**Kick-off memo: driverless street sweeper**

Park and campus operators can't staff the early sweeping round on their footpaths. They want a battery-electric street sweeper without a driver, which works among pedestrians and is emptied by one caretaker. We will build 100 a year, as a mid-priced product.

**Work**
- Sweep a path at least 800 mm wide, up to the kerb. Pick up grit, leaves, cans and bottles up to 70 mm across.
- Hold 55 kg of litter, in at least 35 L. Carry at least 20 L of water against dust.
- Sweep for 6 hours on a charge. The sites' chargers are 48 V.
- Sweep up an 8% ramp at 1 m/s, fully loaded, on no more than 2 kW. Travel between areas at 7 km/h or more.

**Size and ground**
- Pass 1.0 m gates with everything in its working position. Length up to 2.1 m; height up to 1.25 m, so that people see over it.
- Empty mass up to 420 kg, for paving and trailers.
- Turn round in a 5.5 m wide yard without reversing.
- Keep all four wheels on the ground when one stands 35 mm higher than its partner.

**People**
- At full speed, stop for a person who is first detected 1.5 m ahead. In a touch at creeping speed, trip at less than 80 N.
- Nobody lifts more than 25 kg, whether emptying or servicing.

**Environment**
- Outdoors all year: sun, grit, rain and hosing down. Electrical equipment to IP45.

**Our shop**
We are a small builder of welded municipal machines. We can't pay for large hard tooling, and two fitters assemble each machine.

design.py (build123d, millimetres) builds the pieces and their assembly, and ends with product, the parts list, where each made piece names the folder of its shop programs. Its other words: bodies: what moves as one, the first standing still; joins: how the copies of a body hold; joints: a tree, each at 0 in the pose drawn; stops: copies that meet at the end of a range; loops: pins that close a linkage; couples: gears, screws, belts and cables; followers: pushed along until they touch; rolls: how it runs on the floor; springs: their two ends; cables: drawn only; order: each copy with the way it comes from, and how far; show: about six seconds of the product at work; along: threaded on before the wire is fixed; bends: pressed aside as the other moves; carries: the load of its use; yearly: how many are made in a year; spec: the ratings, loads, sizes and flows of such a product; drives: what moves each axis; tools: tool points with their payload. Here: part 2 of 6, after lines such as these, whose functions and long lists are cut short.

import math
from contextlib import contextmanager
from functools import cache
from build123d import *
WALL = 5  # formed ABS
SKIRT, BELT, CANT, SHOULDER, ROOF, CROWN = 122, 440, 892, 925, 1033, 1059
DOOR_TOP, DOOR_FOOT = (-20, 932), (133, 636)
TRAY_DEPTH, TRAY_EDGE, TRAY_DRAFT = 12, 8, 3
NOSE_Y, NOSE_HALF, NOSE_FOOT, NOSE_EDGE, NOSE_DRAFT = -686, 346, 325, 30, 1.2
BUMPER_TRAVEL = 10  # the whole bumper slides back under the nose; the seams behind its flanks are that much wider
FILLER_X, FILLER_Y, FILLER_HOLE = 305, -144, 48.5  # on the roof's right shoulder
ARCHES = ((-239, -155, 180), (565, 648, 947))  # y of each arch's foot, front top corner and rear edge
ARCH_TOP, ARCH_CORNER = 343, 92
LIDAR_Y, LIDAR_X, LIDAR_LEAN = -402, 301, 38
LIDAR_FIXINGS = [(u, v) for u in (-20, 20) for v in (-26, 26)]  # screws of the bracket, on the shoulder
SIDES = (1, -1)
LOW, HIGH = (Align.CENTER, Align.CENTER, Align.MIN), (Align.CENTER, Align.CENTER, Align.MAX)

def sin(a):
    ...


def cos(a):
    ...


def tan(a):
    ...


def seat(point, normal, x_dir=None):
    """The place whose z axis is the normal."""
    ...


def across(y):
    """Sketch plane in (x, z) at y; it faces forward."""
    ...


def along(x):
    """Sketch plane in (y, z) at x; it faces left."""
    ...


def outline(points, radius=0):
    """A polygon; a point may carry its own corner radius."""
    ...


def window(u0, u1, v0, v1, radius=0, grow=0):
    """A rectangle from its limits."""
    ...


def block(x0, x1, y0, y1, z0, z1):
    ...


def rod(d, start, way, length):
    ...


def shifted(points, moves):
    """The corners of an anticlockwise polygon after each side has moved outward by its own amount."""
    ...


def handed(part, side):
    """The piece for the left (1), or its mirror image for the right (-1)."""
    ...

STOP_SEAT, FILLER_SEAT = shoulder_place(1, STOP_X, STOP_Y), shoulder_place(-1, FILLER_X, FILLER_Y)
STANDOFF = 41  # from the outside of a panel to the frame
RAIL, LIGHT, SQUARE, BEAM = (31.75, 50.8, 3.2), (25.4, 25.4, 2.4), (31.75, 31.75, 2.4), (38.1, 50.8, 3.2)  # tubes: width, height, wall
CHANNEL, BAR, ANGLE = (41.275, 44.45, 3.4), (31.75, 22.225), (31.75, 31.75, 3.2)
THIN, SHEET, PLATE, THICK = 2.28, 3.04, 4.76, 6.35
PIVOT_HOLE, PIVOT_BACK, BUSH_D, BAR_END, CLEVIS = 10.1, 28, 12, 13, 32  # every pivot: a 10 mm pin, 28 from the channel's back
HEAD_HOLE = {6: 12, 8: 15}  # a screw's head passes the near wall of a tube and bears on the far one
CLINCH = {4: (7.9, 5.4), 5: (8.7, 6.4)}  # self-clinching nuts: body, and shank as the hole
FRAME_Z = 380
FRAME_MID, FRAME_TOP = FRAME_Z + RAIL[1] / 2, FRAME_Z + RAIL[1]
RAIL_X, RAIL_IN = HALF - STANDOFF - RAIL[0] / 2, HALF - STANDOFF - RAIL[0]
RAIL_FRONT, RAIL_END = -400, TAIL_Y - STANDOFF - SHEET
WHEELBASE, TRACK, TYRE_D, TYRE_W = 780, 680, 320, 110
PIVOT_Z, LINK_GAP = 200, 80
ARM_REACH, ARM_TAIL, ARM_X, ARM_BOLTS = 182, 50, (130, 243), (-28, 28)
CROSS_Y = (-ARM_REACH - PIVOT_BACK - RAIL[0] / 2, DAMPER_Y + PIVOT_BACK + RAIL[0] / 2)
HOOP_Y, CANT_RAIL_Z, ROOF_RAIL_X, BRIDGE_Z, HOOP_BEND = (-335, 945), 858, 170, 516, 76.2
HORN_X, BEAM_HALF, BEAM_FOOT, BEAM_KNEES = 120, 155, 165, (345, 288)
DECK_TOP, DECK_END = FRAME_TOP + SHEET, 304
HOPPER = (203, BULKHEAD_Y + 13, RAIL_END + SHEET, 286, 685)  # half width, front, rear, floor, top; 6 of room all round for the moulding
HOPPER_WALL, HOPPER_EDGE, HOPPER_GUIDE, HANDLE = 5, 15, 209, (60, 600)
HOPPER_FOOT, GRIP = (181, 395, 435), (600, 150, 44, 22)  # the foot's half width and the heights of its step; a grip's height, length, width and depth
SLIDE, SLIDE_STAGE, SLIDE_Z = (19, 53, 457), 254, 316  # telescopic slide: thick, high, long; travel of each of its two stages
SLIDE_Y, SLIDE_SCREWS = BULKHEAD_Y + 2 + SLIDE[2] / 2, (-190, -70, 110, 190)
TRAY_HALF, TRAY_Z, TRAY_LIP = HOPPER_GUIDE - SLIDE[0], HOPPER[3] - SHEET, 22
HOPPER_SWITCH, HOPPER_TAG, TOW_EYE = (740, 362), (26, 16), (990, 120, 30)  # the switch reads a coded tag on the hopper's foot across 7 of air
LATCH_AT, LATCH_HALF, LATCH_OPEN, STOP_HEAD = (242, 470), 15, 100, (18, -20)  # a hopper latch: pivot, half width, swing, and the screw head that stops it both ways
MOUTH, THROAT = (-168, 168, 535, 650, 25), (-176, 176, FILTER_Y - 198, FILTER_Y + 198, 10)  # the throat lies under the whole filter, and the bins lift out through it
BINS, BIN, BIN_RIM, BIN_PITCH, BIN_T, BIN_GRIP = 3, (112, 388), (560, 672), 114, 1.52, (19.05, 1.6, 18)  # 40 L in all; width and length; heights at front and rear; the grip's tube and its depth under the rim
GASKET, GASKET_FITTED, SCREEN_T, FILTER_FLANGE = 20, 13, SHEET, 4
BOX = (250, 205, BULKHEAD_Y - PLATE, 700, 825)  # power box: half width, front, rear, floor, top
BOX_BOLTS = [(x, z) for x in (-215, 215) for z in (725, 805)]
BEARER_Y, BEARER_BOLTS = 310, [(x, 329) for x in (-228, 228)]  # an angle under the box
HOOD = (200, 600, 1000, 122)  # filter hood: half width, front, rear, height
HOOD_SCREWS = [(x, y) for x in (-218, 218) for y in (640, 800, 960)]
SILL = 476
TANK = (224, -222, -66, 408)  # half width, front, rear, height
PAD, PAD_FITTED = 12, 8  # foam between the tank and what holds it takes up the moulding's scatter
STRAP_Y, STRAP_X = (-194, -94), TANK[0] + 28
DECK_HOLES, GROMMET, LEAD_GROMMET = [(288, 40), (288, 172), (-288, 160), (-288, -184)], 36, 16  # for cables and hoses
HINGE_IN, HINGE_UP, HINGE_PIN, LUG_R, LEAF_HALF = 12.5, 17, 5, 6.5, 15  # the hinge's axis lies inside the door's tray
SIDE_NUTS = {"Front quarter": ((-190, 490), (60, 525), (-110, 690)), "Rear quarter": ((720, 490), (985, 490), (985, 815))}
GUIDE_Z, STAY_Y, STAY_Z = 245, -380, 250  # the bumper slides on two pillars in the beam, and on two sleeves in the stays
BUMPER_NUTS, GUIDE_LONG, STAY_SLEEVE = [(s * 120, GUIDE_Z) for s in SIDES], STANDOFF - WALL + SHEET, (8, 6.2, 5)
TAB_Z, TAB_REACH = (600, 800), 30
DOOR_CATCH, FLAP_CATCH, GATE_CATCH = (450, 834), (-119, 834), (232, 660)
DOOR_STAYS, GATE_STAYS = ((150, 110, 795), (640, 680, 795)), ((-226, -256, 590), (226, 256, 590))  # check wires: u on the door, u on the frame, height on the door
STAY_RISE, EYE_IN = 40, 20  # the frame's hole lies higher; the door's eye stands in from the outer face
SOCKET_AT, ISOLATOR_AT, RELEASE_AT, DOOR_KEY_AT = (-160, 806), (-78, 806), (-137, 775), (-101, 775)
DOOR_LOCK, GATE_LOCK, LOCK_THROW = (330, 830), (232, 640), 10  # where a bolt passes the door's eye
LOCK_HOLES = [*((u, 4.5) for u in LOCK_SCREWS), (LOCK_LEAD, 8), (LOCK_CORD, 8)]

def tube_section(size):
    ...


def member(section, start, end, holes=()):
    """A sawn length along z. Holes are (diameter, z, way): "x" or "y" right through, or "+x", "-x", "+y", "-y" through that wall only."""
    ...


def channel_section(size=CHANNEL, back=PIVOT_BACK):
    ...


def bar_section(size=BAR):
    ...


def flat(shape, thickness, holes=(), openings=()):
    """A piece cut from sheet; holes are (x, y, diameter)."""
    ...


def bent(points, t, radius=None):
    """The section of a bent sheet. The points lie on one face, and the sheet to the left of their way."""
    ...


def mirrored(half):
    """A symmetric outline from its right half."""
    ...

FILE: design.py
def side_frame(side):
    holes = [(*p, 6.6) for p in (*SIDE_NUTS["Front quarter"], *SIDE_NUTS["Rear quarter"], DOOR_CATCH)]
    holes += [(u, z + STAY_RISE, 4) for _, u, z in DOOR_STAYS]
    holes += [(*FLAP_CATCH, 6.6), (*SOCKET_AT, 30.4), *((*at, 22.3) for at in (ISOLATOR_AT, RELEASE_AT, DOOR_KEY_AT))] if side > 0 else []
    holes += [(DOOR_LOCK[0] + u, DOOR_LOCK[1], d) for u, d in LOCK_HOLES]
    opening = outline([(DOOR_FOOT[0] + 25, SILL), (DOOR_FOOT[1] - 15, SILL), (DOOR_TOP[1] - 90, 815), (DOOR_TOP[0] + 65, 815)], 25)
    shape = window(HOOP_Y[0] - 6, RAIL_END, FRAME_TOP + 1.2, CANT_RAIL_Z + 8)
    return handed(flat(shape, THIN, holes, [opening, window(-305, -225, 484, 815, 20), window(-165, 35, 484, 665, 20), window(790, 915, 484, 760, 20)]), side)


def make_side_frame_left():
    return side_frame(1)


def make_side_frame_right():
    return side_frame(-1)


def make_panel_tab():
    return flat(outline([(-TAB_REACH, -16), (14, -16, 8), (14, 16, 8), (-TAB_REACH, 16)]), SHEET, [(0, 0, 6.6)])


def make_bumper_stay():
    with BuildSketch() as slot:
        SlotCenterToCenter(BUMPER_TRAVEL + 4, STAY_SLEEVE[0] + 0.6)
    return flat(mirrored([(20, -16, 8), (20, FRAME_Z - STAY_Z)]), SHEET, openings=[slot.sketch])


def make_lidar_pad():
    """Lies under the nose's shoulder, and is welded to the front of the hoop."""
    knee = (HOOP_Y[0] - LIGHT[0] / 2 - LIDAR_Y - WALL * sin(NOSE_DRAFT)) / cos(NOSE_DRAFT)
    with BuildPart() as pad:
        extrude(Plane.YZ * bent([(knee - 55 * sin(NOSE_DRAFT), -55 * cos(NOSE_DRAFT)), (knee, 0), (-42, 0)], PLATE), 40, both=True)
        with Locations(*LIDAR_FIXINGS):
            Hole(3.3)
    return pad.part


LIDAR_WEDGE, LIDAR_PLATE, LIDAR_HOLES = 45 - LIDAR_LEAN, (101.6, 13, 12), [(u, v) for u in (-40, 40) for v in (-40, 40)]
LIDAR_FOOT = Pos(0, 0, LIDAR_PLATE[1]) * Rot(0, -LIDAR_WEDGE, 0)
LIDAR_LAND = 3  # metal under the heads of the bracket's screws


def lidar_outline(grow=0):
    """A square that is waisted between its corner lobes."""
    r, corner = LIDAR_PLATE[0] / 2, LIDAR_PLATE[2]
    quarter = [(r, -r, corner + grow), (r, -29, 5 + grow), (r - 6, -21, 10 - grow), (r - 6, 21, 10 - grow), (r, 29, 5 + grow)]
    points = [(x * u - y * v, x * v + y * u) for u, v in ((1, 0), (0, 1), (-1, 0), (0, -1)) for x, y, _ in quarter]
    return outline([(*p, q[2]) for p, q in zip(shifted(points, [grow] * len(points)), quarter * 4)])


def make_lidar_bracket():
    with BuildPart() as bracket:
        extrude(lidar_outline(), 30, dir=(0, 0, 1))
        split(bisect_by=Plane(LIDAR_FOOT), keep=Keep.BOTTOM)
        with Locations(*LIDAR_FIXINGS):
            Hole(3.3)
            with Locations((0, 0, LIDAR_LAND)):
                Cylinder(5.5, 30, align=LOW, mode=Mode.SUBTRACT)
        with Locations(LIDAR_FOOT):
            with Locations(*LIDAR_HOLES):
                Hole(2.5)
    return bracket.part


def make_hinge_lug():
    """x runs inward from the hinge's axis, y upward; the open door's rim stops under it."""
    stop, root = TRAY_DEPTH - HINGE_IN + 0.1, STANDOFF - HINGE_IN
    with BuildSketch() as shape:
        add(outline([(0, stop), (root, stop), (root, 16), (12, 16), (0, LUG_R - 1)]))
        Circle(LUG_R)
    return flat(shape.sketch, PLATE, [(0, 0, HINGE_PIN + 0.2)])


def make_hinge_leaf():
    """A fork that is bonded into the door; z runs along the hinge."""
    skin = WALL - HINGE_IN
    with BuildPart() as leaf:
        extrude(outline([(skin, -7), (7, -7, 6), (7, 8, 6), (skin + 4, 24), (skin + 4, 44), (skin, 44)]), LEAF_HALF, both=True)
        extrude(window(skin - 1, 10, -10, 17), PLATE / 2 + 0.4, both=True, mode=Mode.SUBTRACT)
        Hole(HINGE_PIN / 2 + 0.15)
    return leaf.part


def make_strike():
    with BuildSketch() as disc:
        Circle(12)
    return flat(disc.sketch, SHEET)


LINER, LINER_WIDTH, LINER_RISE = 3, 95, (3, 14)  # the rear one leaves room for the axle's roll


def liner(k):
    toe, brow, heel = ARCHES[k]
    points = shifted([(toe, SKIRT), (heel, SKIRT), (heel, ARCH_TOP), (brow, ARCH_TOP)], [-2, 3, LINER_RISE[k], 3])
    with BuildPart() as strip:
        extrude(Plane.YZ * bent([points[0], points[3], points[2], points[1]], LINER, ARCH_CORNER + 3), LINER_WIDTH / 2, both=True)
    return strip.part


def make_front_liner():
    return liner(0)


def make_rear_liner():
    return liner(1)


# ---------------------------------------------------------------- axles and wheels
KINGPIN_X, KINGPIN_D, KNUCKLE = TRACK / 2 - 60, 16, 38.1
YOKE, YOKE_BACK, YOKE_LONG = (76.2, 50.8, 7.94), 35, 44
YOKE_GAP, YOKE_FLOOR, YOKE_SEATS, YOKE_STEP = 62, 28.5, 75, 16  # milled in one setting: the gap and the seats for head and nut, each with its depth behind the pin
FORK_SHIM, FORK_DRAW, END_PLAY, THRUST_FLANGE = 0.5, 0.1, 0.1, 3  # a shim each side, picked from 0.1 to 1 on fitting, takes up saw and weld; the nut draws the fork to the pin's shoulder
BALL_WIDTH = YOKE_GAP - FORK_DRAW - 2 * FORK_SHIM
KNUCKLE_H = BALL_WIDTH - END_PLAY - 2 * THRUST_FLANGE
BEAM_Z = PIVOT_Z - BAR[1] / 2 - BEAM[1] / 2
STEER_ARM, ACKERMANN, STEER_Z, STEER_T = 90, 18, 133.5, 9.53
RACK_Y, RACK_END, PINION_R, RACK_TRAVEL = 80, 130, 20, 41.5
RACK_Z, RACK_BOLTS = STEER_Z + STEER_T / 2, (-45, 45)
PINION_Y = RACK_Y - PINION_R - 8
STUB_ROOT, JOURNAL, BEARING = KINGPIN_X + KNUCKLE / 2, 25, (25, 52, 15)  # 6205-2RS
SPIGOT = (16, 5)  # locates the stub axle in the knuckle for welding
HUB_X, HUB_LONG, WHEEL_FACE, HUB_FLANGE, HUB_PILOT = 313, 52, 352, (124, 13), 64
WHEEL_BOLTS, RIM_DISC, RIM_D, RIM_HALF = 100, 3, 152, 44  # four M10 on a 100 circle; a 6 inch rim
BEARING_SPACER = (31.75, 25.4, HUB_LONG - 2 * BEARING[2])  # outside, bore, length
HUB_BARREL, REAR_HUB_LONG, REAR_KEY, REAR_KEYWAY = (33, 25), 46, (8, 7, 32), JOURNAL / 2 + 3.3
BRAKE_X, BRAKE_BOLTS, BRAKE_PIN, BRAKE_PINS = 308, 110, 8, 82  # inner face of the plate that carries a front brake; its screws; the pins that drive its disc, and their circle
ARM_UNDER = PIVOT_Z - BAR[1] / 2
FRONT_ARM = (BAR[0], 31.75)  # square bar: the two front arms carry the body's roll; their eyes lie as far above the underside as in the flat bars
BALL_AT, AXLE_ROLL = Vector(0, WHEELBASE - ARM_REACH, ARM_UNDER + KNUCKLE / 2), 3.5  # the rear axle heaves and rolls on one ball, so all four wheels stay down
DRAWBAR_Y, BOSS, BALL_SHANK = 670, (645, 712), 78  # front of the drawbar; ends of its boss
AXLE_BEARER_Z = BALL_AT.Z + YOKE_BACK
RADIUS_X, RADIUS_ROD = -180, 122  # the rod beside the ball keeps the axle square
COVER_D, COVER_DEPTH, TRIM_T = 172, 13, 1.52
TRIM_LOBE, TRIM_WIDTH = ((58, 0, 9), (80, 35, 17), (35, 80, 17)), 15


def make_axle_beam():
    reach = KINGPIN_X - YOKE_BACK
    return member(tube_section(BEAM), -reach, reach, [hole for x in RACK_BOLTS for hole in ((HEAD_HOLE[8], x, "-x"), (9, x, "+x"))])


def make_yoke():
    with BuildPart() as yoke:
        add(member(channel_section(YOKE, YOKE_BACK), -YOKE_LONG / 2, YOKE_LONG / 2, [(KINGPIN_D, 0, "x")]))
        with BuildSketch():
            add(window(-YOKE_GAP / 2, YOKE_GAP / 2, -YOKE_FLOOR, YOKE[1]))
            add([window(s * YOKE_SEATS / 2, s * YOKE[0], -YOKE_STEP, YOKE[1]) for s in SIDES])
        extrude(amount=YOKE_LONG / 2, both=True, mode=Mode.SUBTRACT)
    return yoke.part


def make_front_arm():
    return member(bar_section(FRONT_ARM), -BAR_END, ARM_REACH + ARM_TAIL, [(BUSH_D, 0, "x")])


def make_rear_arm():
    return member(bar_section(), DRAWBAR_Y - BALL_AT.Y, ARM_REACH + ARM_TAIL, [(11, ARM_REACH + y, "y") for y in ARM_BOLTS])


def make_drawbar():
    reach = ARM_X[1] + BAR[0] / 2 + 5
    return member(tube_section(RAIL), -reach, reach)


def make_drawbar_boss():
    with BuildPart() as boss:
        Box(KNUCKLE, KNUCKLE, BOSS[1] - BOSS[0], align=LOW)
        Hole(10)  # M20 x 1.5
    return boss.part


def make_axle_bearer():
    return member(tube_section(RAIL), -HOPPER_GUIDE, HOPPER_GUIDE)


def rod_lug(front, rear, height):
    """The eye is the origin; the root lies from front to rear, so far above it."""
    end = -math.copysign(14, height)
    return flat(outline([(front, height), (rear, height), (14, -end / 2), (14, end, 10), (-14, end, 10)]), STEER_T, [(0, 0, 10.4)])


def make_bearer_lug():
    return rod_lug(-24, 19, AXLE_BEARER_Z - BALL_AT.Z)


def make_drawbar_lug():
    return rod_lug(-46, -3, ARM_UNDER - BALL_AT.Z)


def make_knuckle():
    with BuildPart() as knuckle:
        Box(KNUCKLE, KNUCKLE, KNUCKLE_H)
        Hole(11)  # for two flanged bushes 16 x 22
        add(rod(SPIGOT[0], (0, 0, 0), (1, 0, 0), KNUCKLE), mode=Mode.SUBTRACT)
    return knuckle.part


def make_steering_arm():
    """y runs rearward from the kingpin; the eye lies inboard, at -x. Its root wraps round the knuckle."""
    x, y = -STEER_ARM * sin(ACKERMANN), STEER_ARM * cos(ACKERMANN)
    with BuildSketch() as shape:
        add(outline([(-3, KNUCKLE / 2), (KNUCKLE / 2, KNUCKLE / 2), (KNUCKLE / 2, -12), (BRAKE_X - KINGPIN_X, -12), (BRAKE_X - KINGPIN_X, 46, 20), (x + 13 * cos(40), y + 13 * sin(40)), (x - 13 * cos(40), y - 13 * sin(40)), (-6, 42, 12)]))
        with Locations((x, y)):
            Circle(13.5)
    return flat(shape.sketch, STEER_T, [(x, y, 10.4)])


def make_brake_plate():
    screws = [(BRAKE_BOLTS / 2 * cos(a), BRAKE_BOLTS / 2 * sin(a), 6.6) for a in range(45, 360, 90)]
    return flat(window(-49, 49, -49, 49, 10), SHEET, [(0, 0, 32.3), *screws])


def turned(profile):
    """A round piece from its (radius, z) outline."""
    with BuildPart() as piece:
        revolve(Plane.XZ * outline(profile), Axis.Z)
    return piece.part


def ring(outer, inner, z0, z1):
    return turned([(inner / 2, z0), (outer / 2, z0), (outer / 2, z1), (inner / 2, z1)])


def hexagon(flats, z0, z1):
    with BuildPart() as prism:
        with BuildSketch(Plane.XY.offset(z0)):
            RegularPolygon(flats / 2, 6, major_radius=False)
        extrude(amount=z1 - z0)
    return prism.part


STUB_COLLAR = HUB_X - STUB_ROOT
STUB_THREAD, RELIEF, AXLE_THREAD = (20, STUB_COLLAR + HUB_LONG - 1, 17.6), 2, 27  # size, shoulder, relief; the relief's width; length
KINGPIN = (KINGPIN_D - 0.04, (12, YOKE_SEATS - FORK_DRAW, 9.4), 18.5, (22.225, 8))  # shank; thread as above, and its length; head across flats and high
PIVOT_PIN = (9.98, (8, CHANNEL[0] - 0.3, 6), 12, (15.875, 6))  # its nut draws the channel in by 0.3 and seats on the shoulder, short of the bushes


def stub_profile():
    nose, r = STUB_THREAD[1], JOURNAL / 2
    return [(16, 0), (16, STUB_COLLAR), (r, STUB_COLLAR), (r, nose - 1), (r - 1, nose), (10, nose), (10, nose + AXLE_THREAD - 1.5), (8.5, nose + AXLE_THREAD)]


def pin_profile(size):
    d, (m, shank, _), thread_long, _ = size
    lead = d / 32
    return [(d / 2, 0), (d / 2, shank - lead), (d / 2 - lead, shank), (m / 2, shank), (m / 2, shank + thread_long - m / 10), (0.4 * m, shank + thread_long)]


def threaded_pin(profile, thread):
    d, shoulder, relief = thread
    with BuildPart() as pin:
        add(turned([(0, 0), *profile, (0, profile[-1][1])]))
        add(ring(d + 1, relief, shoulder, shoulder + RELIEF), mode=Mode.SUBTRACT)
    return pin.part


def make_stub_axle():
    with BuildPart() as stub:
        add(threaded_pin(stub_profile(), STUB_THREAD))
        Cylinder(SPIGOT[0] / 2 - 0.05, SPIGOT[1], align=HIGH)
    return stub.part


def headed_pin(size):
    flats, high = size[3]
    with BuildPart() as pin:
        add(threaded_pin(pin_profile(size), size[1]))
        add(hexagon(flats, -high, 0))
    return pin.part


def make_kingpin():
    return headed_pin(KINGPIN)


def make_pivot_pin():
    return headed_pin(PIVOT_PIN)


def make_bearing_spacer():
    return ring(*BEARING_SPACER[:2], 0, BEARING_SPACER[2])


def hub_outside(length, barrel):
    face = WHEEL_FACE - HUB_X
    flange = HUB_FLANGE[0] / 2
    return [(barrel - 1, 0), (barrel, 1), (barrel, face - HUB_FLANGE[1]), (flange, face - HUB_FLANGE[1]), (flange, face), (HUB_PILOT / 2 - 0.1, face), (HUB_PILOT / 2 - 0.1, length - 1), (HUB_PILOT / 2 - 1.1, length)]


def front_hub_bore():
    seat_r, w = BEARING[1] / 2 - 0.012, BEARING[2]  # N7, for a turning outer ring
    return [(seat_r + 0.5, HUB_LONG), (seat_r, HUB_LONG - 0.5), (seat_r, HUB_LONG - w), (23, HUB_LONG - w), (23, w), (seat_r, w), (seat_r, 0.5), (seat_r + 0.5, 0)]


def rear_hub_bore():
    r = JOURNAL / 2 + 0.01
    return [(r + 0.5, REAR_HUB_LONG), (r, REAR_HUB_LONG - 0.5), (r, 0.5), (r + 0.5, 0)]


def wheel_hub(profile, keyway=None):
    with BuildPart() as hub:
        add(turned(profile))
        with PolarLocations(WHEEL_BOLTS / 2, 4, 45):
            Hole(5)
        if keyway:
            extrude(keyway, HUB_LONG, mode=Mode.SUBTRACT)
        else:
            with PolarLocations(BRAKE_PINS / 2, 2):
                Hole(BRAKE_PIN / 2)
    return hub.part


def make_front_hub():
    return wheel_hub(hub_outside(HUB_LONG, HUB_BARREL[0]) + front_hub_bore())


def make_rear_hub():
    return wheel_hub(hub_outside(REAR_HUB_LONG, HUB_BARREL[1]) + rear_hub_bore(), window(0, REAR_KEYWAY, -REAR_KEY[0] / 2, REAR_KEY[0] / 2))


def trim_outline(grow=0):
    points = [(x * cos(a) - y * sin(a), x * sin(a) + y * cos(a), r) for a in range(0, 360, 90) for x, y, r in TRIM_LOBE]
    moved = shifted([p[:2] for p in points], [grow] * len(points))
    return outline([(*m, max(p[2] + (-grow if k % 3 == 0 else grow), 3)) for k, (m, p) in enumerate(zip(moved, points))])


def make_wheel_trim():
    return flat(trim_outline(), TRIM_T, openings=[trim_outline(-TRIM_WIDTH)])


RIM_BEAD = (RIM_D / 2 - 4.5, RIM_HALF - 18, RIM_HALF - 12)  # radius and span of the bead that the cover's clips catch


CLIP_R, CLIP_CATCH, CLIP_WIDTH, COVER_WALL = RIM_BEAD[0] - 0.2, RIM_BEAD[1] - RIM_HALF - 0.1, 12, 3
BARB_R, BARB_Z = CLIP_R + 1.4, CLIP_CATCH - 1.2  # the barb's crest; the clips centre the cover in the bead, and the barbs' sloping backs let a hand pull it off


def clip_ring(section):
    """Four prisms of a (radius, z) section under the lobes of the trim, narrowing toward the rim."""
    half = CLIP_WIDTH / 2
    with BuildPart() as one:
        extrude(Plane.XZ * outline(section), half + 1, both=True)
        extrude(Plane.YZ * mirrored([(half - 40 * tan(1.5), COVER_DEPTH - 39), (half, COVER_DEPTH + 1)]), COVER_D, mode=Mode.INTERSECT)
    return [Rot(0, 0, a) * one.part for a in range(45, 360, 90)]


def clip_windows():
    return clip_ring([(CLIP_R, CLIP_CATCH), (BARB_R, BARB_Z), (CLIP_R + 2, BARB_Z), (CLIP_R + 3.5, COVER_DEPTH + 1), (CLIP_R - 0.5, COVER_DEPTH + 1)])


def make_wheel_cover():
    """z = 0 lies on the rim's flange."""
    r, draft, inside = COVER_D / 2, COVER_DEPTH * tan(2), COVER_DEPTH - COVER_WALL
    with BuildPart() as cover:
        add(turned([(0, COVER_DEPTH), (r - draft, COVER_DEPTH, 2.5), (r, 0), (r - 2.5, 0), (r - 2.5 - draft, inside, 1), (0, inside)]))
        add(clip_ring([(CLIP_R - 3.2, inside + 1), (CLIP_R, inside + 1), (CLIP_R, CLIP_CATCH), (BARB_R, BARB_Z), (BARB_R - 0.02, BARB_Z - 1), (CLIP_R - 1, BARB_Z - 5), (CLIP_R - 2.2, BARB_Z - 5)]))
        add(clip_windows(), mode=Mode.SUBTRACT)
        extrude(Pos(0, 0, COVER_DEPTH - 1) * (trim_outline(0.3) - trim_outline(-TRIM_WIDTH - 0.3)), 2, dir=(0, 0, 1), mode=Mode.SUBTRACT)
    return cover.part


# ---------------------------------------------------------------- side brushes
BRUSH_X, BRUSH_Y, BRUSH_Z, BRUSH_TILT = 236, -535, 124, 4
BRUSH_D, DISC_D, DISC_T, BRUSH_BOLTS = 416, 190, 18, 66
LINK, LINK_DROP, LINK_EYE, BRUSH_TOP_Z = 194, 30, 62, 474
SWING, SWING_TUBE, SWING_BUSH, SWING_PLAY = 10, (44.45, 30.2, 170), (25, 32, 20, 39, 3.5), 0.3  # the tube's outside, bore and length; a bush's bore, outside, length and flange
SPINDLE_SPIGOT, SPINDLE_COLLAR, SPINDLE_SHIM, CIRCLIP = (22, RAIL[1] - 1.5), (31, 6), 1, (23.9, 1.2)
SPINDLE_GROOVE = SPINDLE_COLLAR[1] + SWING_PLAY + 2 * SWING_BUSH[4] + SWING_TUBE[2] + SPINDLE_SHIM  # under the cross member
SWING_TOP = FRAME_Z - SPINDLE_COLLAR[1] - SWING_PLAY - SWING_BUSH[4]
LEVER_Z, COLLAR_Z, STOP_PIN, STOP_ARM = 360, 220, 19.05, 56
SPRING_AT, SPRING_SPAN, SWING_SPRING, ANCHOR = (-72, -40), 182, (3.2, 24), (8, 10)  # the spring's pin on the lever, and the way to the other; its wire and outside; the pins' shoulder
LINK_ANGLE = math.degrees(math.asin(LINK_DROP / LINK))
LINK_Y = CROSS_Y[0] - SWING_TUBE[0] / 2 - PIVOT_BACK
CARRIER_Y = LINK_Y - LINK * cos(LINK_ANGLE)
BRUSH_HUB, BRUSH_KEY, BRUSH_KEYWAY, MOTOR_PLATE_Z, MOTOR_BOLTS = 28, (6, 6, 20), 12.8, 36, 60
MOTOR_PLATE = (46, 50, 23)  # half width, reach ahead of the shaft, depth of the flange


def make_front_cross_member():
    holes = ((SPINDLE_SPIGOT[0], BRUSH_X), (STOP_PIN, BRUSH_X - STOP_ARM))
    return member(tube_section(RAIL), -RAIL_IN, RAIL_IN, [(d, s * x, "y") for s in SIDES for d, x in holes])


def spindle_profile():
    """z runs down from the cross member."""
    (collar, high), r, end = SPINDLE_COLLAR, SWING_BUSH[0] / 2 - 0.02, SPINDLE_GROOVE + 6
    return [(collar / 2, 0), (collar / 2, high), (r, high), (r, end - 1), (r - 1, end)]


def spigot_profile():
    r, length = SPINDLE_SPIGOT[0] / 2 - 0.05, SPINDLE_SPIGOT[1]
    return [(r - 1, -length), (r, 1 - length), (r, 0)]


def make_swing_spindle():
    with BuildPart() as spindle:
        add(turned([(0, -SPINDLE_SPIGOT[1]), *spigot_profile(), *spindle_profile(), (0, spindle_profile()[-1][1])]))
        add(ring(SPINDLE_COLLAR[0], CIRCLIP[0], SPINDLE_GROOVE - 0.1, SPINDLE_GROOVE + CIRCLIP[1]), mode=Mode.SUBTRACT)
    return spindle.part


def make_swing_stop():
    return ring(STOP_PIN, 0, LEVER_Z - 2 - FRAME_Z, SPINDLE_SPIGOT[1])


def swing_tube_seat():
    """From one end inward."""
    r, end = SWING_BUSH[1] / 2, SWING_TUBE[2] / 2
    return [(r + 0.5, end), (r, end - 0.5), (r, end - 18), (SWING_TUBE[1] / 2, end - 18)]


def make_swing_tube():
    half = [(SWING_TUBE[0] / 2, SWING_TUBE[2] / 2), *swing_tube_seat()]
    return turned(half + [(r, -z) for r, z in reversed(half)])


def swing_plate(wing, holes=(), openings=()):
    """Welded round the tube and to both flanges of the hanger; x runs outward from the spindle, y rearward."""
    front = -SWING_TUBE[0] / 2 - CHANNEL[1]
    with BuildSketch() as throat:
        Circle(SWING_TUBE[0] / 2 + 0.15)
        Rectangle(CHANNEL[0] + 0.3, 100, align=(Align.CENTER, Align.MAX))
    return flat(outline([(34, 34, 32), (34, front, 6), (-34, front, 6), *wing]), THICK, holes, [throat.sketch, *openings])


def make_swing_collar():
    return swing_plate([(-34, 34, 32)])


def make_swing_lever():
    """The ends of its slot meet the stop pin."""
    with BuildSketch() as slot:
        with PolarLocations(STOP_ARM * cos(SWING / 2), 1, 180 + SWING / 2):
            SlotOverall(2 * STOP_ARM * sin(SWING / 2) + STOP_PIN + 0.1, STOP_PIN + 1.5, rotation=90)
    x, y = SPRING_AT
    return swing_plate([(x + 16, y - 10, 6), (x - 10, y - 10, 10), (x - 10, 22, 16), (-20, 34, 30)], [(x, y, 6)], [slot.sketch])

def make_spring_bracket():
    """The spring's pin is the origin; the upright leg is welded to the horn."""
    root = HORN_X + RAIL[0] / 2 - BRUSH_X - SPRING_AT[0]
    with BuildPart() as bracket:
        extrude(Plane.XZ * bent([(root, FRAME_MID + 12 - LEVER_Z), (root, 0), (12, 0)], THICK), 10, both=True)
        Hole(3)
    return bracket.part


def make_brush_hanger():
    return member(channel_section(), -20, BRUSH_TOP_Z + CLEVIS / 2 - PIVOT_Z, [(PIVOT_HOLE, z, "x") for z in (0, LINK_GAP)])


def make_brush_link():
    return member(bar_section(), -BAR_END, LINK + BAR_END, [(BUSH_D, 0, "x"), (BUSH_D, LINK, "x")])


def make_brush_carrier():
    return member(channel_section(), -20, LINK_GAP + 20, [(PIVOT_HOLE, z, "x") for z in (0, LINK_GAP)])


def make_motor_plate():
    """Its front is turned down over the hub."""
    back = (CARRIER_Y - PIVOT_BACK - BRUSH_Y + MOTOR_PLATE_Z * sin(BRUSH_TILT)) / cos(BRUSH_TILT)
    half, front, down = MOTOR_PLATE
    with BuildPart() as plate:
        extrude(Plane.YZ * bent([(-front, -down), (-front, 0), (back, 0)], THICK), half, both=True)
        Hole(20.15)
        with PolarLocations(MOTOR_BOLTS / 2, 4, 45):
            Hole(3.3)
    return plate.part


def brush_hub_outside():
    return [(44, 0), (44, 8), (19, 8), (19, BRUSH_HUB - 1), (18, BRUSH_HUB)]


def brush_hub_bore():
    return [(10.51, BRUSH_HUB), (10.01, BRUSH_HUB - 0.5), (10.01, 0)]


def make_brush_hub():
    with BuildPart() as hub:
        add(turned(brush_hub_outside() + brush_hub_bore()))
        with PolarLocations(BRUSH_BOLTS / 2, 4, 45):
            Hole(4.5)
        extrude(window(0, BRUSH_KEYWAY, -BRUSH_KEY[0] / 2, BRUSH_KEY[0] / 2), BRUSH_HUB, mode=Mode.SUBTRACT)
    return hub.part


# ---------------------------------------------------------------- roller head, drawn in its working position
HEAD_Y, HEAD_X, HEAD_LIFT = CROSS_Y[1] + RAIL[0] / 2 + PIVOT_BACK, 130, 23.3
ROLLER_D, ROLLER_HALF, ROLLER_AT, SHAFT_D = 250, 240, (377, 125), 19.05
CHEEK_IN, TORQUE_Y = 247, 228
CHEEK_OUT = CHEEK_IN + PLATE
BELT_PITCH, BELT_W, BELT_TEETH, PULLEY_TEETH, BELT_ANGLE = 5, 15, 140, (18, 90), 116  # HTD 5M
PULLEY_R = [n * BELT_PITCH / math.tau for n in PULLEY_TEETH]
PULLEY_X, BELT_X = CHEEK_OUT + 36, CHEEK_OUT + 36 + 20
DRIVE_PIN, DRIVE_PINS = 5, (ROLLER_HALF - 10, PULLEY_X + 5.5)  # cross pins for the roller and its pulley
BAFFLE = [(244, 100), (244, 168), (352, 317), (321, 356), (279, 389)]  # a bottle passes under it; litter leaves it at 54 degrees and 7.8 m/s, and meets the mouth 605 high
APRON = [(555, 255), (518, 150), (518, 62)]
SKIRT_T, SKIRT_Z, CROSS_SCREWS, SIDE_SCREWS = 4, 76, (-200, 0, 200), (-115, 0, 115)
SKIRT_GAP, SKIRT_FINGERS, SKIRT_SLIT = 6, 8, (1, 80)  # all four skirts end so far over the road; width and height of the slits in the front one
SIDE_SKIRT_Y, ROLLER_MOTOR_BOLTS, BELT_TAKE_UP = 379, 70, 4
FRONT_SKIRT_Z, WIPER_DOWN, WIPER_OVER = 114, 30, 19  # the wiper's screws lie under the apron's edge; its lip stands over it and rubs on the bulkhead
APRON_UP = (Vector(0, *APRON[0]) - Vector(0, *APRON[1])).normalized()
SKIRT_SEATS = {  # on the outer face of baffle and apron
    "Front skirt": seat((0, BAFFLE[0][0] - THIN, FRONT_SKIRT_Z), (0, -1, 0), (1, 0, 0)),
    "Rear skirt": seat((0, APRON[-1][0] + THIN, SKIRT_Z), (0, 1, 0), (-1, 0, 0)),
    "Wiper": seat(Vector(0, *APRON[0]) - APRON_UP * WIPER_DOWN, (0, APRON_UP.Z, -APRON_UP.Y), (-1, 0, 0)) * Pos(0, 0, THIN)}
ROLLER_DOOR, IDLER_SCREWS = ROLLER_D / 2 + 3, ((231, 140), (280, 245), (532, 115))  # the roller slides off its shaft through the right cheek
CHEEK_TOP = [(528, 150), (561, 245, 20), (552, 300, 10), (358, 300, 6), (358, 318, 10), (325, 360, 10), (281, 394, 10), (232, 345, 30), (204, 225, 20), (204, 178, 10), (234, 58, 6)]
BEARING_HOLES = [(*ROLLER_AT, 36), *((ROLLER_AT[0] + y, ROLLER_AT[1], 11) for y in (-45, 45))]


def belt_centres():
    c, step = 190, PULLEY_R[1] - PULLEY_R[0]
    for _ in range(20):
        a = math.asin(step / c)
        c += (BELT_TEETH * BELT_PITCH - 2 * c * math.cos(a) - math.pi * sum(PULLEY_R) - 2 * a * step) / 2
    return c


MOTOR_AT = (ROLLER_AT[0] + belt_centres() * cos(BELT_ANGLE), ROLLER_AT[1] + belt_centres() * sin(BELT_ANGLE))


def motor_bolts():
    return [(MOTOR_AT[0] + ROLLER_MOTOR_BOLTS / 2 * cos(a), MOTOR_AT[1] + ROLLER_MOTOR_BOLTS / 2 * sin(a)) for a in range(45, 360, 90)]


GUARD_POST, GUARD_RIM, GUARD_WALL, GUARD_GAP = 70, 10, 3, 7  # heights over the cheek; room round the pulleys
GUARD_SCREWS = [(70, 0), (102, -26), (102, 26)]  # along the belt from the motor, and across it


def guard_posts():
    return [(MOTOR_AT[0] - u * cos(BELT_ANGLE) + v * sin(BELT_ANGLE), MOTOR_AT[1] - u * sin(BELT_ANGLE) - v * cos(BELT_ANGLE)) for u, v in GUARD_SCREWS]


def guard_body(inset):
    """z = 0 is the cheek's face; x runs from the motor to the roller."""
    (r1, r2), c = (r + GUARD_GAP + GUARD_WALL - inset for r in PULLEY_R), belt_centres()
    a = math.degrees(math.asin((r2 - r1) / c))
    with BuildPart() as body:
        with BuildSketch(Plane.XY.offset(GUARD_POST + GUARD_WALL - inset)):
            with BuildLine():
                small, large = CenterArc((0, 0), r1, 90 + a, 180 - 2 * a), CenterArc((c, 0), r2, -90 - a, 180 + 2 * a)
                Line(small @ 1, large @ 0)
                Line(large @ 1, small @ 0)
            make_face()
        extrude(amount=GUARD_POST + 10 - inset, dir=(0, 0, -1), taper=-TRAY_DRAFT)
        fillet(body.faces().sort_by(Axis.Z)[-1].edges(), 7 - inset)
    return body.part


def make_belt_guard():
    with BuildPart() as guard:
        add(guard_body(0))
        add(guard_body(GUARD_WALL), mode=Mode.SUBTRACT)
        split(bisect_by=Plane.XY.offset(GUARD_RIM))
        with Locations(*GUARD_SCREWS):
            Hole(3.3)
    return guard.part


def make_cheek():
    shape = outline([*CHEEK_TOP, (528, 58, 8)])
    holes = [*BEARING_HOLES, *((SIDE_SKIRT_Y + y, SKIRT_Z, 5) for y in SIDE_SCREWS), *((*p, 6) for p in guard_posts())]
    with BuildSketch() as slots:  # the motor slides in them to tension the belt
        for at, d in ((MOTOR_AT, 40.3), *((p, 6.6) for p in motor_bolts())):
            with Locations(at):
                SlotCenterToCenter(BELT_TAKE_UP, d, rotation=BELT_ANGLE)
    return flat(shape, PLATE, holes, [slots.sketch])


def roller_door():
    y, z = ROLLER_AT
    return window(y - ROLLER_DOOR, y + ROLLER_DOOR, -200, z + ROLLER_DOOR, ROLLER_DOOR - 3)


def make_idler_cheek():
    return flat(outline([*CHEEK_TOP, (528, 58, 8), (548, 115, 14)]), PLATE, [(*p, 6) for p in IDLER_SCREWS], [roller_door()])


def make_idler_plate():
    """Carries the right bearing and skirt, and comes off with three screws."""
    shape = outline([(234, 58, 6), (528, 58, 8), (548, 115, 14), (480, 262, 30), (270, 262, 14), (213, 142, 14)])
    return flat(shape, SHEET, [*BEARING_HOLES, *((SIDE_SKIRT_Y + y, SKIRT_Z, 5.5) for y in SIDE_SCREWS), *((*p, 6.6) for p in IDLER_SCREWS)])


def make_torque_tube():
    return member(tube_section(SQUARE), -CHEEK_IN, CHEEK_IN)


def make_head_stub():
    return member(bar_section(), -BAR_END, TORQUE_Y - SQUARE[0] / 2 - HEAD_Y, [(BUSH_D, 0, "x")])


def cross_wall(points, half, *seats):
    """A bent wall with a row of screws for a rubber strip at each seat."""
    with BuildPart() as wall:
        extrude(Plane.YZ * bent(points, THIN), half, both=True)
        with Locations(*(place * Pos(x, 0) for place in seats for x in CROSS_SCREWS)):
            Cylinder(2.75, 3 * THIN, mode=Mode.SUBTRACT)
    return wall.part


def make_baffle():
    return cross_wall(BAFFLE, CHEEK_IN, SKIRT_SEATS["Front skirt"])


def make_apron():
    return cross_wall(APRON, CHEEK_IN, SKIRT_SEATS["Rear skirt"], SKIRT_SEATS["Wiper"])


def skirt(screws, half, below, above=12):
    return flat(window(-half, half, -below, above, 3), SKIRT_T, [(x, 0, 5.5) for x in screws])


def make_front_skirt():
    """Keeps the thrown grit in; cans and bottles push its fingers back."""
    half, below = CHEEK_IN - 5, FRONT_SKIRT_Z - SKIRT_GAP
    with BuildPart() as flap:
        add(skirt(CROSS_SCREWS, half, below))
        with BuildSketch():
            with Locations((0, -below)):
                with GridLocations(2 * half / SKIRT_FINGERS, 0, SKIRT_FINGERS - 1, 1):
                    Rectangle(*SKIRT_SLIT, align=(Align.CENTER, Align.MIN))
                    with Locations((0, SKIRT_SLIT[1])):
                        Circle(SKIRT_T / 2)  # stops a tear
        extrude(amount=SKIRT_T, mode=Mode.SUBTRACT)
    return flap.part


def make_rear_skirt():
    return skirt(CROSS_SCREWS, CHEEK_IN - 5, SKIRT_Z - SKIRT_GAP)


def make_side_skirt():
    return skirt(SIDE_SCREWS, 138, SKIRT_Z - SKIRT_GAP)


def make_wiper():
    return skirt(CROSS_SCREWS, CHEEK_IN - 1, 12, WIPER_DOWN + WIPER_OVER)


def make_tunnel_lip():
    """Closes on the baffle's top, which lies round the head's pivot."""
    return skirt(CROSS_SCREWS, CHEEK_IN - 3, 27)


def make_long_strip():
    return flat(window(-CHEEK_IN + 8, CHEEK_IN - 8, -10, 10, 3), THIN, [(x, 0, 5.5) for x in CROSS_SCREWS])


def make_short_strip():
    return flat(window(-134, 134, -10, 10, 3), THIN, [(x, 0, 5.5) for x in SIDE_SCREWS])


def key_shape(size):
    w, _, length = size
    with BuildSketch() as shape:
        SlotOverall(length, w, rotation=90)
    return shape.sketch


def keyway(size, radius, z, depth):
    """The pocket for a key on the +x side of a shaft along z."""
    with BuildPart() as pocket:
        extrude(Plane((radius - depth, 0, z), (0, 1, 0), (1, 0, 0)) * key_shape(size), size[1])
    return pocket.part


ROLLER_SPACER = (25.4, 19.4, CHEEK_OUT + SHEET / 2 + 2.3 - ROLLER_HALF)  # outside, bore, length


def make_roller_spacer():
    return ring(*ROLLER_SPACER[:2], 0, ROLLER_SPACER[2])


def make_roller_shaft():
    with BuildPart() as shaft:
        add(rod(SHAFT_D, (0, 0, -CHEEK_OUT - 39), (0, 0, 1), CHEEK_OUT + 39 + PULLEY_X + 32))
        for z in DRIVE_PINS:
            add(rod(DRIVE_PIN, (-20, 0, z), (1, 0, 0), 40), mode=Mode.SUBTRACT)
    return shaft.part


# ---------------------------------------------------------------- hopper, tank and boxes
TANK_EDGE, TANK_PORT, OUTLET = 22, 44, (-190, 40, 16)
NECK_LONG, ELBOW_RISE, ELBOW_LONG = 55, 18, 55  # the filler's hose runs straight from the neck to the elbow
INLET_X, LEVEL_X = FILLER_SEAT.position.Z - DECK_TOP - TANK[3] - ELBOW_RISE - FILLER_X, 100
FAN_Y, FAN_SCREWS, SHAKER_LEAD = 815, [(-105, -140), (105, -140), (-25, 140), (25, 140)], (-160, 650)
LID_SCREWS, LID_DOWN, ENTRY_Y, ENTRY_Z, ENTRY_HALF, ENTRY_PITCH = (255, 515), 18, 385, 752, 135, 20
BOARD, BOARD_AT, BOARD_POST = (150, 110, 1.6), (-135, 335), 10
BOARD_HOLES = [(x * (BOARD[0] / 2 - 5), y * (BOARD[1] / 2 - 5)) for x in SIDES for y in SIDES]
PLUGS = {  # on the controller board
    **{name: (-63, -35 + 14 * k) for k, name in enumerate(("right brush lift", "left brush lift", "roller lift", "pump", "shaker", "supply"))},
    **{name: (-42 + 16 * k, 46) for k, name in enumerate(("right headlight", "left headlight", "right tail lamp", "left tail lamp"))},
    **{f"{name} lift position": (-42 + 16 * k, -47) for k, name in enumerate(("right brush", "left brush", "roller"))}, "box fan": (8, -47),
    **{name: (64, -33 + 22 * k) for k, name in enumerate(("safety relay", "drives", "battery", "computer"))}}
UNITS = {  # in the power box: middle and size
    "Traction controller": ((115, 490), (150, 110, 55)), "Roller and fan driver": ((115, 375), (140, 90, 45)), "Brush driver": ((115, 270), (130, 76, 35)),
    "Converter": ((-150, 495), (120, 90, 50)), "Contactor": ((-25, 510), (50, 54, 70)), "Contactor 2": ((-22, 430), (50, 54, 70)), "Safety relay": ((-10, 290), (45, 96, 80))}
FUSES = {"Main fuse": ((80, 790), (56, 34, 34)), "Branch fuses": ((-75, 790), (60, 34, 30))}  # in its front wall: their covers open outward, within reach of the side doors
VENT_X, VENT_Z, VENT_D, FRONT_ENTRY_Z = 196, 762, 76, 735  # a filter fan blows in on the right, and the air leaves on the left
VENT_SCREWS = [(u * 35.75, v * 35.75) for u in SIDES for v in SIDES]  # as on an 80 mm fan


FLUTE_R, FLUTE_OUT = 45, 38  # flutes stiffen the flat walls: radius, and from the wall out to their axis


def flutes(axes, inset):
    """Each is a point on its axis and its direction."""
    return [rod(2 * (FLUTE_R + inset), start, way, 1200) for start, way in axes]


def hopper_body(inset):
    (half, front, rear, floor, top), (foot, low, high) = HOPPER, HOPPER_FOOT
    middle, (z, long_, wide, deep) = (front + rear) / 2, GRIP
    side = [(foot, floor), (foot, low), (half, high), (half, top)]
    section = shifted(side + [(-x, z_) for x, z_ in reversed(side)], [-inset] * 8)
    radii = [HOPPER_EDGE + bulge * inset for bulge in (-1, 1, -1, -1, -1, -1, 1, -1)]
    with BuildPart() as grip:
        extrude(along(half + 1) * window(middle - long_ / 2, middle + long_ / 2, z - wide / 2, z + wide / 2, 18, inset), deep + 1 + inset, dir=(-1, 0, 0), taper=5)
        fillet(grip.faces().sort_by(Axis.X)[0].edges(), 6 + inset)
    with BuildPart() as body:
        extrude(across(middle) * outline([(*p, r + 1) for p, r in zip(section, radii)]), (rear - front) / 2 - inset, both=True)
        fillet(body.faces().filter_by(Plane.XZ).edges(), HOPPER_EDGE - inset)
        axes = [*((middle + y, floor - FLUTE_OUT) for y in (-110, 0, 110)), *((rear + FLUTE_OUT, z_) for z_ in (355, 530)), (front - FLUTE_OUT, 430)]
        add(flutes([*(((-600, *p), (1, 0, 0)) for p in axes), *(((s * (half + FLUTE_OUT), 0, 475), (0, 1, 0)) for s in SIDES)], inset), mode=Mode.SUBTRACT)
        add([handed(grip.part, s) for s in SIDES], mode=Mode.SUBTRACT)
        fillet([e for f in body.faces().filter_by(Plane.YZ) for rim in f.inner_wires() for e in rim.edges()], 12 - inset)
    return body.part


def make_hopper():
    with BuildPart() as hopper:
        add(hopper_body(0))
        add(hopper_body(HOPPER_WALL), mode=Mode.SUBTRACT)
        extrude(across(HOPPER[1] - 1) * window(*MOUTH), 10, dir=(0, 1, 0), mode=Mode.SUBTRACT)
        extrude(Plane.XY.offset(HOPPER[4] + 1) * window(*THROAT), -10, mode=Mode.SUBTRACT)
        for s in SIDES:
            add(rod(6.6, (s * HANDLE[0], HOPPER[2] - 10, HANDLE[1]), (0, 1, 0), 20), mode=Mode.SUBTRACT)
        add(rod(6.6, (-HOPPER_FOOT[0], *HOPPER_SWITCH), (1, 0, 0), HOPPER_WALL), mode=Mode.SUBTRACT)
    return hopper.part


BIN_FLOOR = HOPPER[3] + FLUTE_R - FLUTE_OUT + HOPPER_WALL  # the bins stand on the flutes
BIN_PROFILE = [(-BIN[1] / 2, BIN_RIM[0]), (-BIN[1] / 2, BIN_FLOOR), (BIN[1] / 2, BIN_FLOOR), (BIN[1] / 2, BIN_RIM[1])]


def make_bin_wrapper():
    """Front, floor and back of a bin, which holds a third of the load: 20 kg to lift."""
    with BuildPart() as wrapper:
        extrude(Plane.YZ * bent(BIN_PROFILE, BIN_T), BIN[0] / 2 - BIN_T, both=True)
    return wrapper.part


def make_bin_side():
    return flat(outline(BIN_PROFILE, 2.25 * BIN_T), BIN_T)


def make_bin_grip():
    return ring(BIN_GRIP[0], BIN_GRIP[0] - 2 * BIN_GRIP[1], BIN_T - BIN[0] / 2, BIN[0] / 2 - BIN_T)


def make_hopper_tray():
    """Bears the hopper's whole floor and runs out with it, clear of the tail. There the bins are lifted out; the hopper comes off only empty, to be rinsed."""
    front, rear, relief = HOPPER[1] - 3 - SHEET, HOPPER[2] + 3 + SHEET, 2.25 * SHEET + 1
    top, lip = SLIDE_Z + 18, HOPPER[3] + TRAY_LIP
    with BuildPart() as tray_:
        extrude(across((front + rear) / 2) * bent([(-TRAY_HALF, top), (-TRAY_HALF, TRAY_Z), (TRAY_HALF, TRAY_Z), (TRAY_HALF, top)], SHEET), (rear - front) / 2 - relief, both=True)
        extrude(Plane.YZ * bent([(front, lip), (front, TRAY_Z), (rear, TRAY_Z), (rear, lip)], SHEET), TRAY_HALF - relief, both=True)
        for y in SLIDE_SCREWS:
            add(rod(6.6, (-TRAY_HALF, SLIDE_Y + y, SLIDE_Z), (1, 0, 0), 2 * TRAY_HALF), mode=Mode.SUBTRACT)
    return tray_.part


SLIDE_HOLES, SLIDER_T, SLIDE_STOP = sorted({s * y for s in SIDES for y in SLIDE_SCREWS}), 7.4, (216, 224)


def slider_section(play=0):
    return Plane.YZ * mirrored([(17 + play, 0), (17 + play, 2.5 - play), (21 + play, 2.5 - play), (21 + play, SLIDER_T + play)])


SLIDE_BACK = Pos(0, 0, SLIDE[0]) * Rot(0, 180, 0)  # the second slider runs on the other face of the middle rail


def make_slider():
    """x runs rearward along the slide, z stands off the face that it is screwed to."""
    with BuildPart() as slider:
        extrude(slider_section(), SLIDE[2] / 2, both=True)
        add(block(*SLIDE_STOP, -8, 8, SLIDER_T, SLIDER_T + 1.6))
        with Locations(*((x, 0) for x in SLIDE_HOLES)):
            Hole(3)
    return slider.part


def make_slide_rail():
    """Its balls are not drawn"""
    with BuildPart() as way:
        extrude(slider_section(0.1), SLIDE[2], both=True)
        add(block(SLIDE_STOP[0] - SLIDE_STAGE - 0.05, SLIDE_STOP[1] + 0.05, -9, 9, SLIDER_T, SLIDER_T + 1.7))
    with BuildPart() as rail:
        add(block(-SLIDE[2] / 2, SLIDE[2] / 2, -SLIDE[1] / 2, SLIDE[1] / 2, 0.8, SLIDE[0] - 0.8))
        add([way.part, SLIDE_BACK * way.part], mode=Mode.SUBTRACT)
    return rail.part


def make_hopper_latch():
    """x runs inward over the hopper, whose round edge is the lead-in. Open, it lies past centre with its heel on the stop."""
    head = Vector(STOP_HEAD)
    a = math.degrees(math.atan2(head.Y, head.X) - math.asin(5 / head.length)) - LATCH_OPEN
    heel, root = ((r * cos(a), r * sin(a)) for r in (34, 20))
    return flat(outline([(80, -LATCH_HALF, 8), (80, LATCH_HALF, 8), (heel[0], LATCH_HALF, 8), (*heel, 2), root, (0, -LATCH_HALF)]), THICK, [(0, 0, 8.3)])


def tank_body(inset):
    half, front, rear, top = TANK
    with BuildPart() as body:
        add(block(inset - half, half - inset, front + inset, rear - inset, inset, top - inset))
        fillet(body.edges(), TANK_EDGE - inset)
        add(flutes([((s * half / 3, y, -10), (0, 0, 1)) for s in SIDES for y in (front - FLUTE_OUT, rear + FLUTE_OUT)], inset), mode=Mode.SUBTRACT)
    return body.part


def make_tank():
    with BuildPart() as tank:
        add(tank_body(0))
        add(tank_body(HOPPER_WALL), mode=Mode.SUBTRACT)
        for x in (INLET_X, LEVEL_X):
            add(rod(TANK_PORT, (x, FILLER_Y, TANK[3] - 10), (0, 0, 1), 20), mode=Mode.SUBTRACT)
        add(rod(OUTLET[2], (-TANK[0] - 1, FILLER_Y, OUTLET[1]), (1, 0, 0), 10), mode=Mode.SUBTRACT)
    return tank.part


def make_tank_stop():
    return flat(mirrored([(120, 0), (100, 50, 8)]), PLATE)


def make_tank_strap():
    x, top, foot = TANK[0] + PAD_FITTED, TANK[3] + PAD_FITTED, STRAP_X + 14
    with BuildPart() as strap:
        extrude(Plane.XZ * bent([(-foot, 0), (-x, 0), (-x, top), (x, top), (x, 0), (foot, 0)], SHEET), 12, both=True)
        with Locations((-STRAP_X, 0), (STRAP_X, 0)):
            Hole(3.3)
    return strap.part


def make_tank_pad():
    return flat(window(-90, 90, -12, 12), PAD)


def gasket(opening, width):
    return flat(window(*opening, grow=width), GASKET, openings=[window(*opening)])


def make_mouth_gasket():
    return gasket(MOUTH, 15)


def make_throat_gasket():
    return gasket(THROAT, 12)


def folded_tray(half_x, half_y, height, feet=0):
    """An open box folded from one sheet, floor on z = 0; feet turn outward from the rims at +x and -x."""
    r, t = 2.25 * SHEET + 1, SHEET
    sides = [(-half_x, height), (-half_x, 0), (half_x, 0), (half_x, height)]
    sides = [(-half_x - feet, height - t), (-half_x, height - t), *sides[1:3], (half_x, height - t), (half_x + feet, height - t)] if feet else sides
    with BuildPart() as box:
        extrude(Plane.XZ * bent(sides, t), half_y - r, both=True)
        extrude(Plane.YZ * bent([(-half_y, height), (-half_y, 0), (half_y, 0), (half_y, height)], t), half_x - r, both=True)
        for s in SIDES:  # the walls meet at the corners; a bead of sealant there and in the bend reliefs is not drawn
            add(block(-half_x, half_x, s * half_y, s * (half_y - t), r + 1, height))
            add(block(s * half_x, s * (half_x - t), t + 0.8 - half_y, half_y - t - 0.8, r + 1, height - (r + 1) * (feet > 0)))
    return box.part


def unit_screws(size):
    return ((-size[0] / 2 - 7, 0), (size[0] / 2 + 7, 0))


BOX_Y = (BOX[1] + BOX[2]) / 2


def make_power_box():
    half_y, height = (BOX[2] - BOX[1]) / 2, BOX[4] - BOX[3]
    with BuildPart() as box:
        add(folded_tray(BOX[0], half_y, height))
        with BuildSketch():
            with Locations(*((x + u, y + v - BOX_Y) for (x, y), size in UNITS.values() for u, v in unit_screws(size))):
                Circle(2.25)
            with Locations(*((BOARD_AT[0] + u, BOARD_AT[1] + v - BOX_Y) for u, v in BOARD_HOLES)):
                Circle(1.5)
        extrude(amount=SHEET, mode=Mode.SUBTRACT)
        with BuildSketch(Plane.YZ):
            add(window(ENTRY_Y - BOX_Y - ENTRY_HALF + 14, ENTRY_Y - BOX_Y + ENTRY_HALF - 14, ENTRY_Z - BOX[3] - 10, ENTRY_Z - BOX[3] + 10, 6))
            with Locations(*((y - BOX_Y, height - LID_DOWN) for y in LID_SCREWS)):
                Circle(CLINCH[4][1] / 2)
            with Locations(*((ENTRY_Y - BOX_Y + s * ENTRY_HALF, ENTRY_Z - BOX[3]) for s in SIDES)):
                Circle(2.25)
        extrude(amount=BOX[0], both=True, mode=Mode.SUBTRACT)
        with BuildSketch(across(-half_y)):
            with Locations((0, FRONT_ENTRY_Z - BOX[3])):
                RectangleRounded(2 * ENTRY_HALF - 28, 20, 6)
                with Locations(*((s * ENTRY_HALF, 0) for s in SIDES)):
                    Circle(2.25)
            with Locations(*((s * VENT_X, VENT_Z - BOX[3]) for s in SIDES)):
                Circle(VENT_D / 2)
                with Locations(*VENT_SCREWS):
                    Circle(2.25)
            for (x, z), size in FUSES.values():
                with Locations((x, z - BOX[3])):
                    RectangleRounded(size[0] - 9, size[1] - 9, 3)
                    with Locations(*unit_screws(size)):
                        Circle(2.25)
        extrude(amount=-SHEET, mode=Mode.SUBTRACT)
        for x, y in BEARER_BOLTS:
            add(rod(6.6, (x, y - BOX_Y, 0), (0, 0, 1), SHEET), mode=Mode.SUBTRACT)
        for x, z in BOX_BOLTS:
            add(rod(6.6, (x, half_y - 5, z - BOX[3]), (0, 1, 0), 10), mode=Mode.SUBTRACT)
    return box.part


LID_GAP, LID_FOAM, LID_HALF = 2.7, 4, (BOX[2] - BOX[1]) / 2 - 0.5  # the foam is squeezed by a third


def make_lid_gasket():
    x = BOX[0] - 1.2
    return flat(window(-x, x, -LID_HALF, LID_HALF), LID_FOAM, openings=[window(12 - x, x - 12, 12 - LID_HALF, LID_HALF - 12, 5)])


def make_box_lid():
    x = BOX[0] + 0.1
    with BuildPart() as lid:
        extrude(Plane.XZ * bent([(-x, -30), (-x, LID_GAP), (x, LID_GAP), (x, -30)], THIN), LID_HALF, both=True)
        for y in LID_SCREWS:
            add(rod(4.5, (-300, y - BOX_Y, -LID_DOWN), (1, 0, 0), 600), mode=Mode.SUBTRACT)
    return lid.part


def make_filter_hood():
    """Drawn upside down, as it is folded."""
    middle = (HOOD[1] + HOOD[2]) / 2
    with BuildPart() as hood:
        add(folded_tray(HOOD[0], HOOD[2] - middle, HOOD[3], 32))
        with Locations(*((x, y - middle) for x, y in HOOD_SCREWS)):
            Hole(2.75)
        with Locations((0, FAN_Y - middle)):
            Hole(60)
            with Locations(*((-x, y) for x, y in FAN_SCREWS)):
                Hole(CLINCH[5][1] / 2)
        with Locations((-SHAKER_LEAD[0], SHAKER_LEAD[1] - middle)):
            Hole(LEAD_GROMMET / 2)
    return hood.part


def make_controller_board():
    return flat(window(-BOARD[0] / 2, BOARD[0] / 2, -BOARD[1] / 2, BOARD[1] / 2), BOARD[2], [(x, y, 3.2) for x, y in BOARD_HOLES])


# ---------------------------------------------------------------- standard parts
PITCH = {3: 0.5, 4: 0.7, 5: 0.8, 6: 1, 8: 1.25, 10: 1.5, 12: 1.75, 20: 1.5, 22: 1.5, 30: 1.5, 48: 1.5}
CAP_HEAD = {3: (5.5, 2.5), 4: (7, 3), 5: (8.5, 4), 6: (10, 5), 8: (13, 6)}  # ISO 4762: head, key
HEX_HEAD = {8: (13, 5.3), 10: (16, 6.4)}  # ISO 4017: across flats, height
BUTTON_HEAD = {5: (9.5, 3), 6: (10.5, 4), 10: (17.5, 6)}  # ISO 7380: head, key


def cap_screw(d, length):
    head, key = CAP_HEAD[d]
    with BuildPart() as screw:
        Cylinder(head / 2, d, align=LOW)
        Cylinder(d / 2, length, align=HIGH)
        add(hexagon(key, 0.45 * d, d), mode=Mode.SUBTRACT)
    return screw.part


def hex_bolt(d, length):
    with BuildPart() as bolt:
        add(hexagon(HEX_HEAD[d][0], 0, HEX_HEAD[d][1]))
        Cylinder(d / 2, length, align=HIGH)
    return bolt.part


def button_screw(d, length):  # ISO 7380
    r, high, key = BUTTON_HEAD[d][0] / 2, 0.55 * d, BUTTON_HEAD[d][1]
    with BuildPart() as screw:
        add(turned([(0, -length), (d / 2, -length), (d / 2, 0), (r, 0), (r, 0.15 * high), (0.82 * r, 0.58 * high), (0.43 * r, high), (0, high)]))
        add(hexagon(key, 0.4 * high, high), mode=Mode.SUBTRACT)
    return screw.part


def make_thumb_screw():  # DIN 653 M5 x 16
    return turned([(0, -16), (2.5, -16), (2.5, 0), (10, 0), (10, 4, 0.5), (0, 4)])


def tapping_screw(length):  # 2.9, pan head
    with BuildPart() as screw:
        add(turned([(0, -length), (0.3, -length), (1.45, 2.3 - length), (1.45, 0), (2.75, 0), (2.75, 1.4), (1.9, 2.4), (0, 2.4)]))
        with Locations((0, 0, 2.4)):
            Box(2.8, 0.7, 2.4, mode=Mode.SUBTRACT)
            Box(0.7, 2.8, 2.4, mode=Mode.SUBTRACT)
    return screw.part


def nut(d, flats, height, collar=0):
    with BuildPart() as piece:
        add(hexagon(flats, 0, height))
        add(turned([(0, 0), (flats / 2, 0), (0.6 * flats, 0.1 * flats), (0.6 * flats, height), (0, height)]), mode=Mode.INTERSECT)
        if collar:
            Cylinder(0.46 * flats, height + collar, align=LOW)
        Hole(d / 2)
    return piece.part


WELD_NUT = {5: (9, 4.2), 6: (10, 5)}  # DIN 928: across flats, height


def weld_nut(d):
    flats, height = WELD_NUT[d]
    return flat(window(-flats / 2, flats / 2, -flats / 2, flats / 2, 0.8), height, [(0, 0, d)])


def clinch_nut(d):
    body, shank = CLINCH[d]
    return turned([(d / 2, -0.9), (shank / 2, -0.9), (shank / 2, 0), (body / 2, 0), (body / 2, 2), (d / 2, 2)])


def make_pivot_bush():  # 10 x 12 x 10, flange 18
    return turned([(5.03, 1), (9, 1), (9, 0), (6, 0), (6, -8.2), (5.6, -9), (5.03, -9)])


def make_kingpin_bush():  # 16 x 22 x 16, flange 28 x 3
    return turned([(8.01, THRUST_FLANGE), (14, THRUST_FLANGE), (14, 0), (11, 0), (11, -12.4), (10.5, -13), (8.01, -13)])


def make_swing_bush():
    bore, outside, length, flange, t = SWING_BUSH
    return turned([(bore / 2, t), (flange / 2, t), (flange / 2, 0), (outside / 2, 0), (outside / 2, t + 0.6 - length), (outside / 2 - 0.6, t - length), (bore / 2, t - length)])


def make_circlip():  # DIN 471 25 x 1.2
    r = CIRCLIP[0] / 2
    with BuildSketch() as shape:
        with Locations((0, 0.6)):
            Circle(r + 2.4)
        Rectangle(12.2, 2 * r, align=(Align.CENTER, Align.MAX))
        Circle(r + 4.4, mode=Mode.INTERSECT)
        Rectangle(4.2, 2 * r, align=(Align.CENTER, Align.MAX), mode=Mode.SUBTRACT)
    return flat(shape.sketch, CIRCLIP[1], [(0, 0, 2 * r), *((s * 4.1, -13.7, 2) for s in SIDES)])


def make_shoulder_screw():  # ISO 7379 8 x 10, M6
    r, length = ANCHOR[0] / 2, ANCHOR[1]
    with BuildPart() as screw:
        add(turned([(0, -11), (3, -11), (3, -2.5), (2.2, -2.5), (2.2, 0), (r, 0), (r, length), (6.5, length), (6.5, length + 5.5), (0, length + 5.5)]))
        add(hexagon(4, length + 2.2, length + 5.5), mode=Mode.SUBTRACT)
    return screw.part


def make_swing_spring():
    wire, outside = SWING_SPRING
    r = (outside - wire) / 2
    loop = r - wire / 2 - ANCHOR[0] / 2
    with BuildPart() as spring:
        add(ring(outside, outside - 2 * wire, loop + r, SPRING_SPAN - loop - r))
        for z, way in ((loop, 1), (SPRING_SPAN - loop, -1)):
            with Locations(Plane.XZ.location * Pos(0, z)):
                Torus(r, wire / 2)
            with Locations((0, 0, z + way * (r + wire / 2))):
                Box(wire, 2 * r, wire)
    return spring.part


def parallel_key(size):
    with BuildPart() as key:
        extrude(Plane((0, 0, 0), (0, 1, 0), (1, 0, 0)) * key_shape(size), size[1])
    return key.part


def make_bonding_eye():
    high = EYE_IN - WALL
    with BuildPart() as eye_:
        Cylinder(19, 1.5, align=LOW)
        extrude(Plane.XZ * window(-6, 6, 1, high + 6, 0.5), 1.5, both=True)
        add(rod(6, (0, -2, high), (0, 1, 0), 4), mode=Mode.SUBTRACT)
    return eye_.part
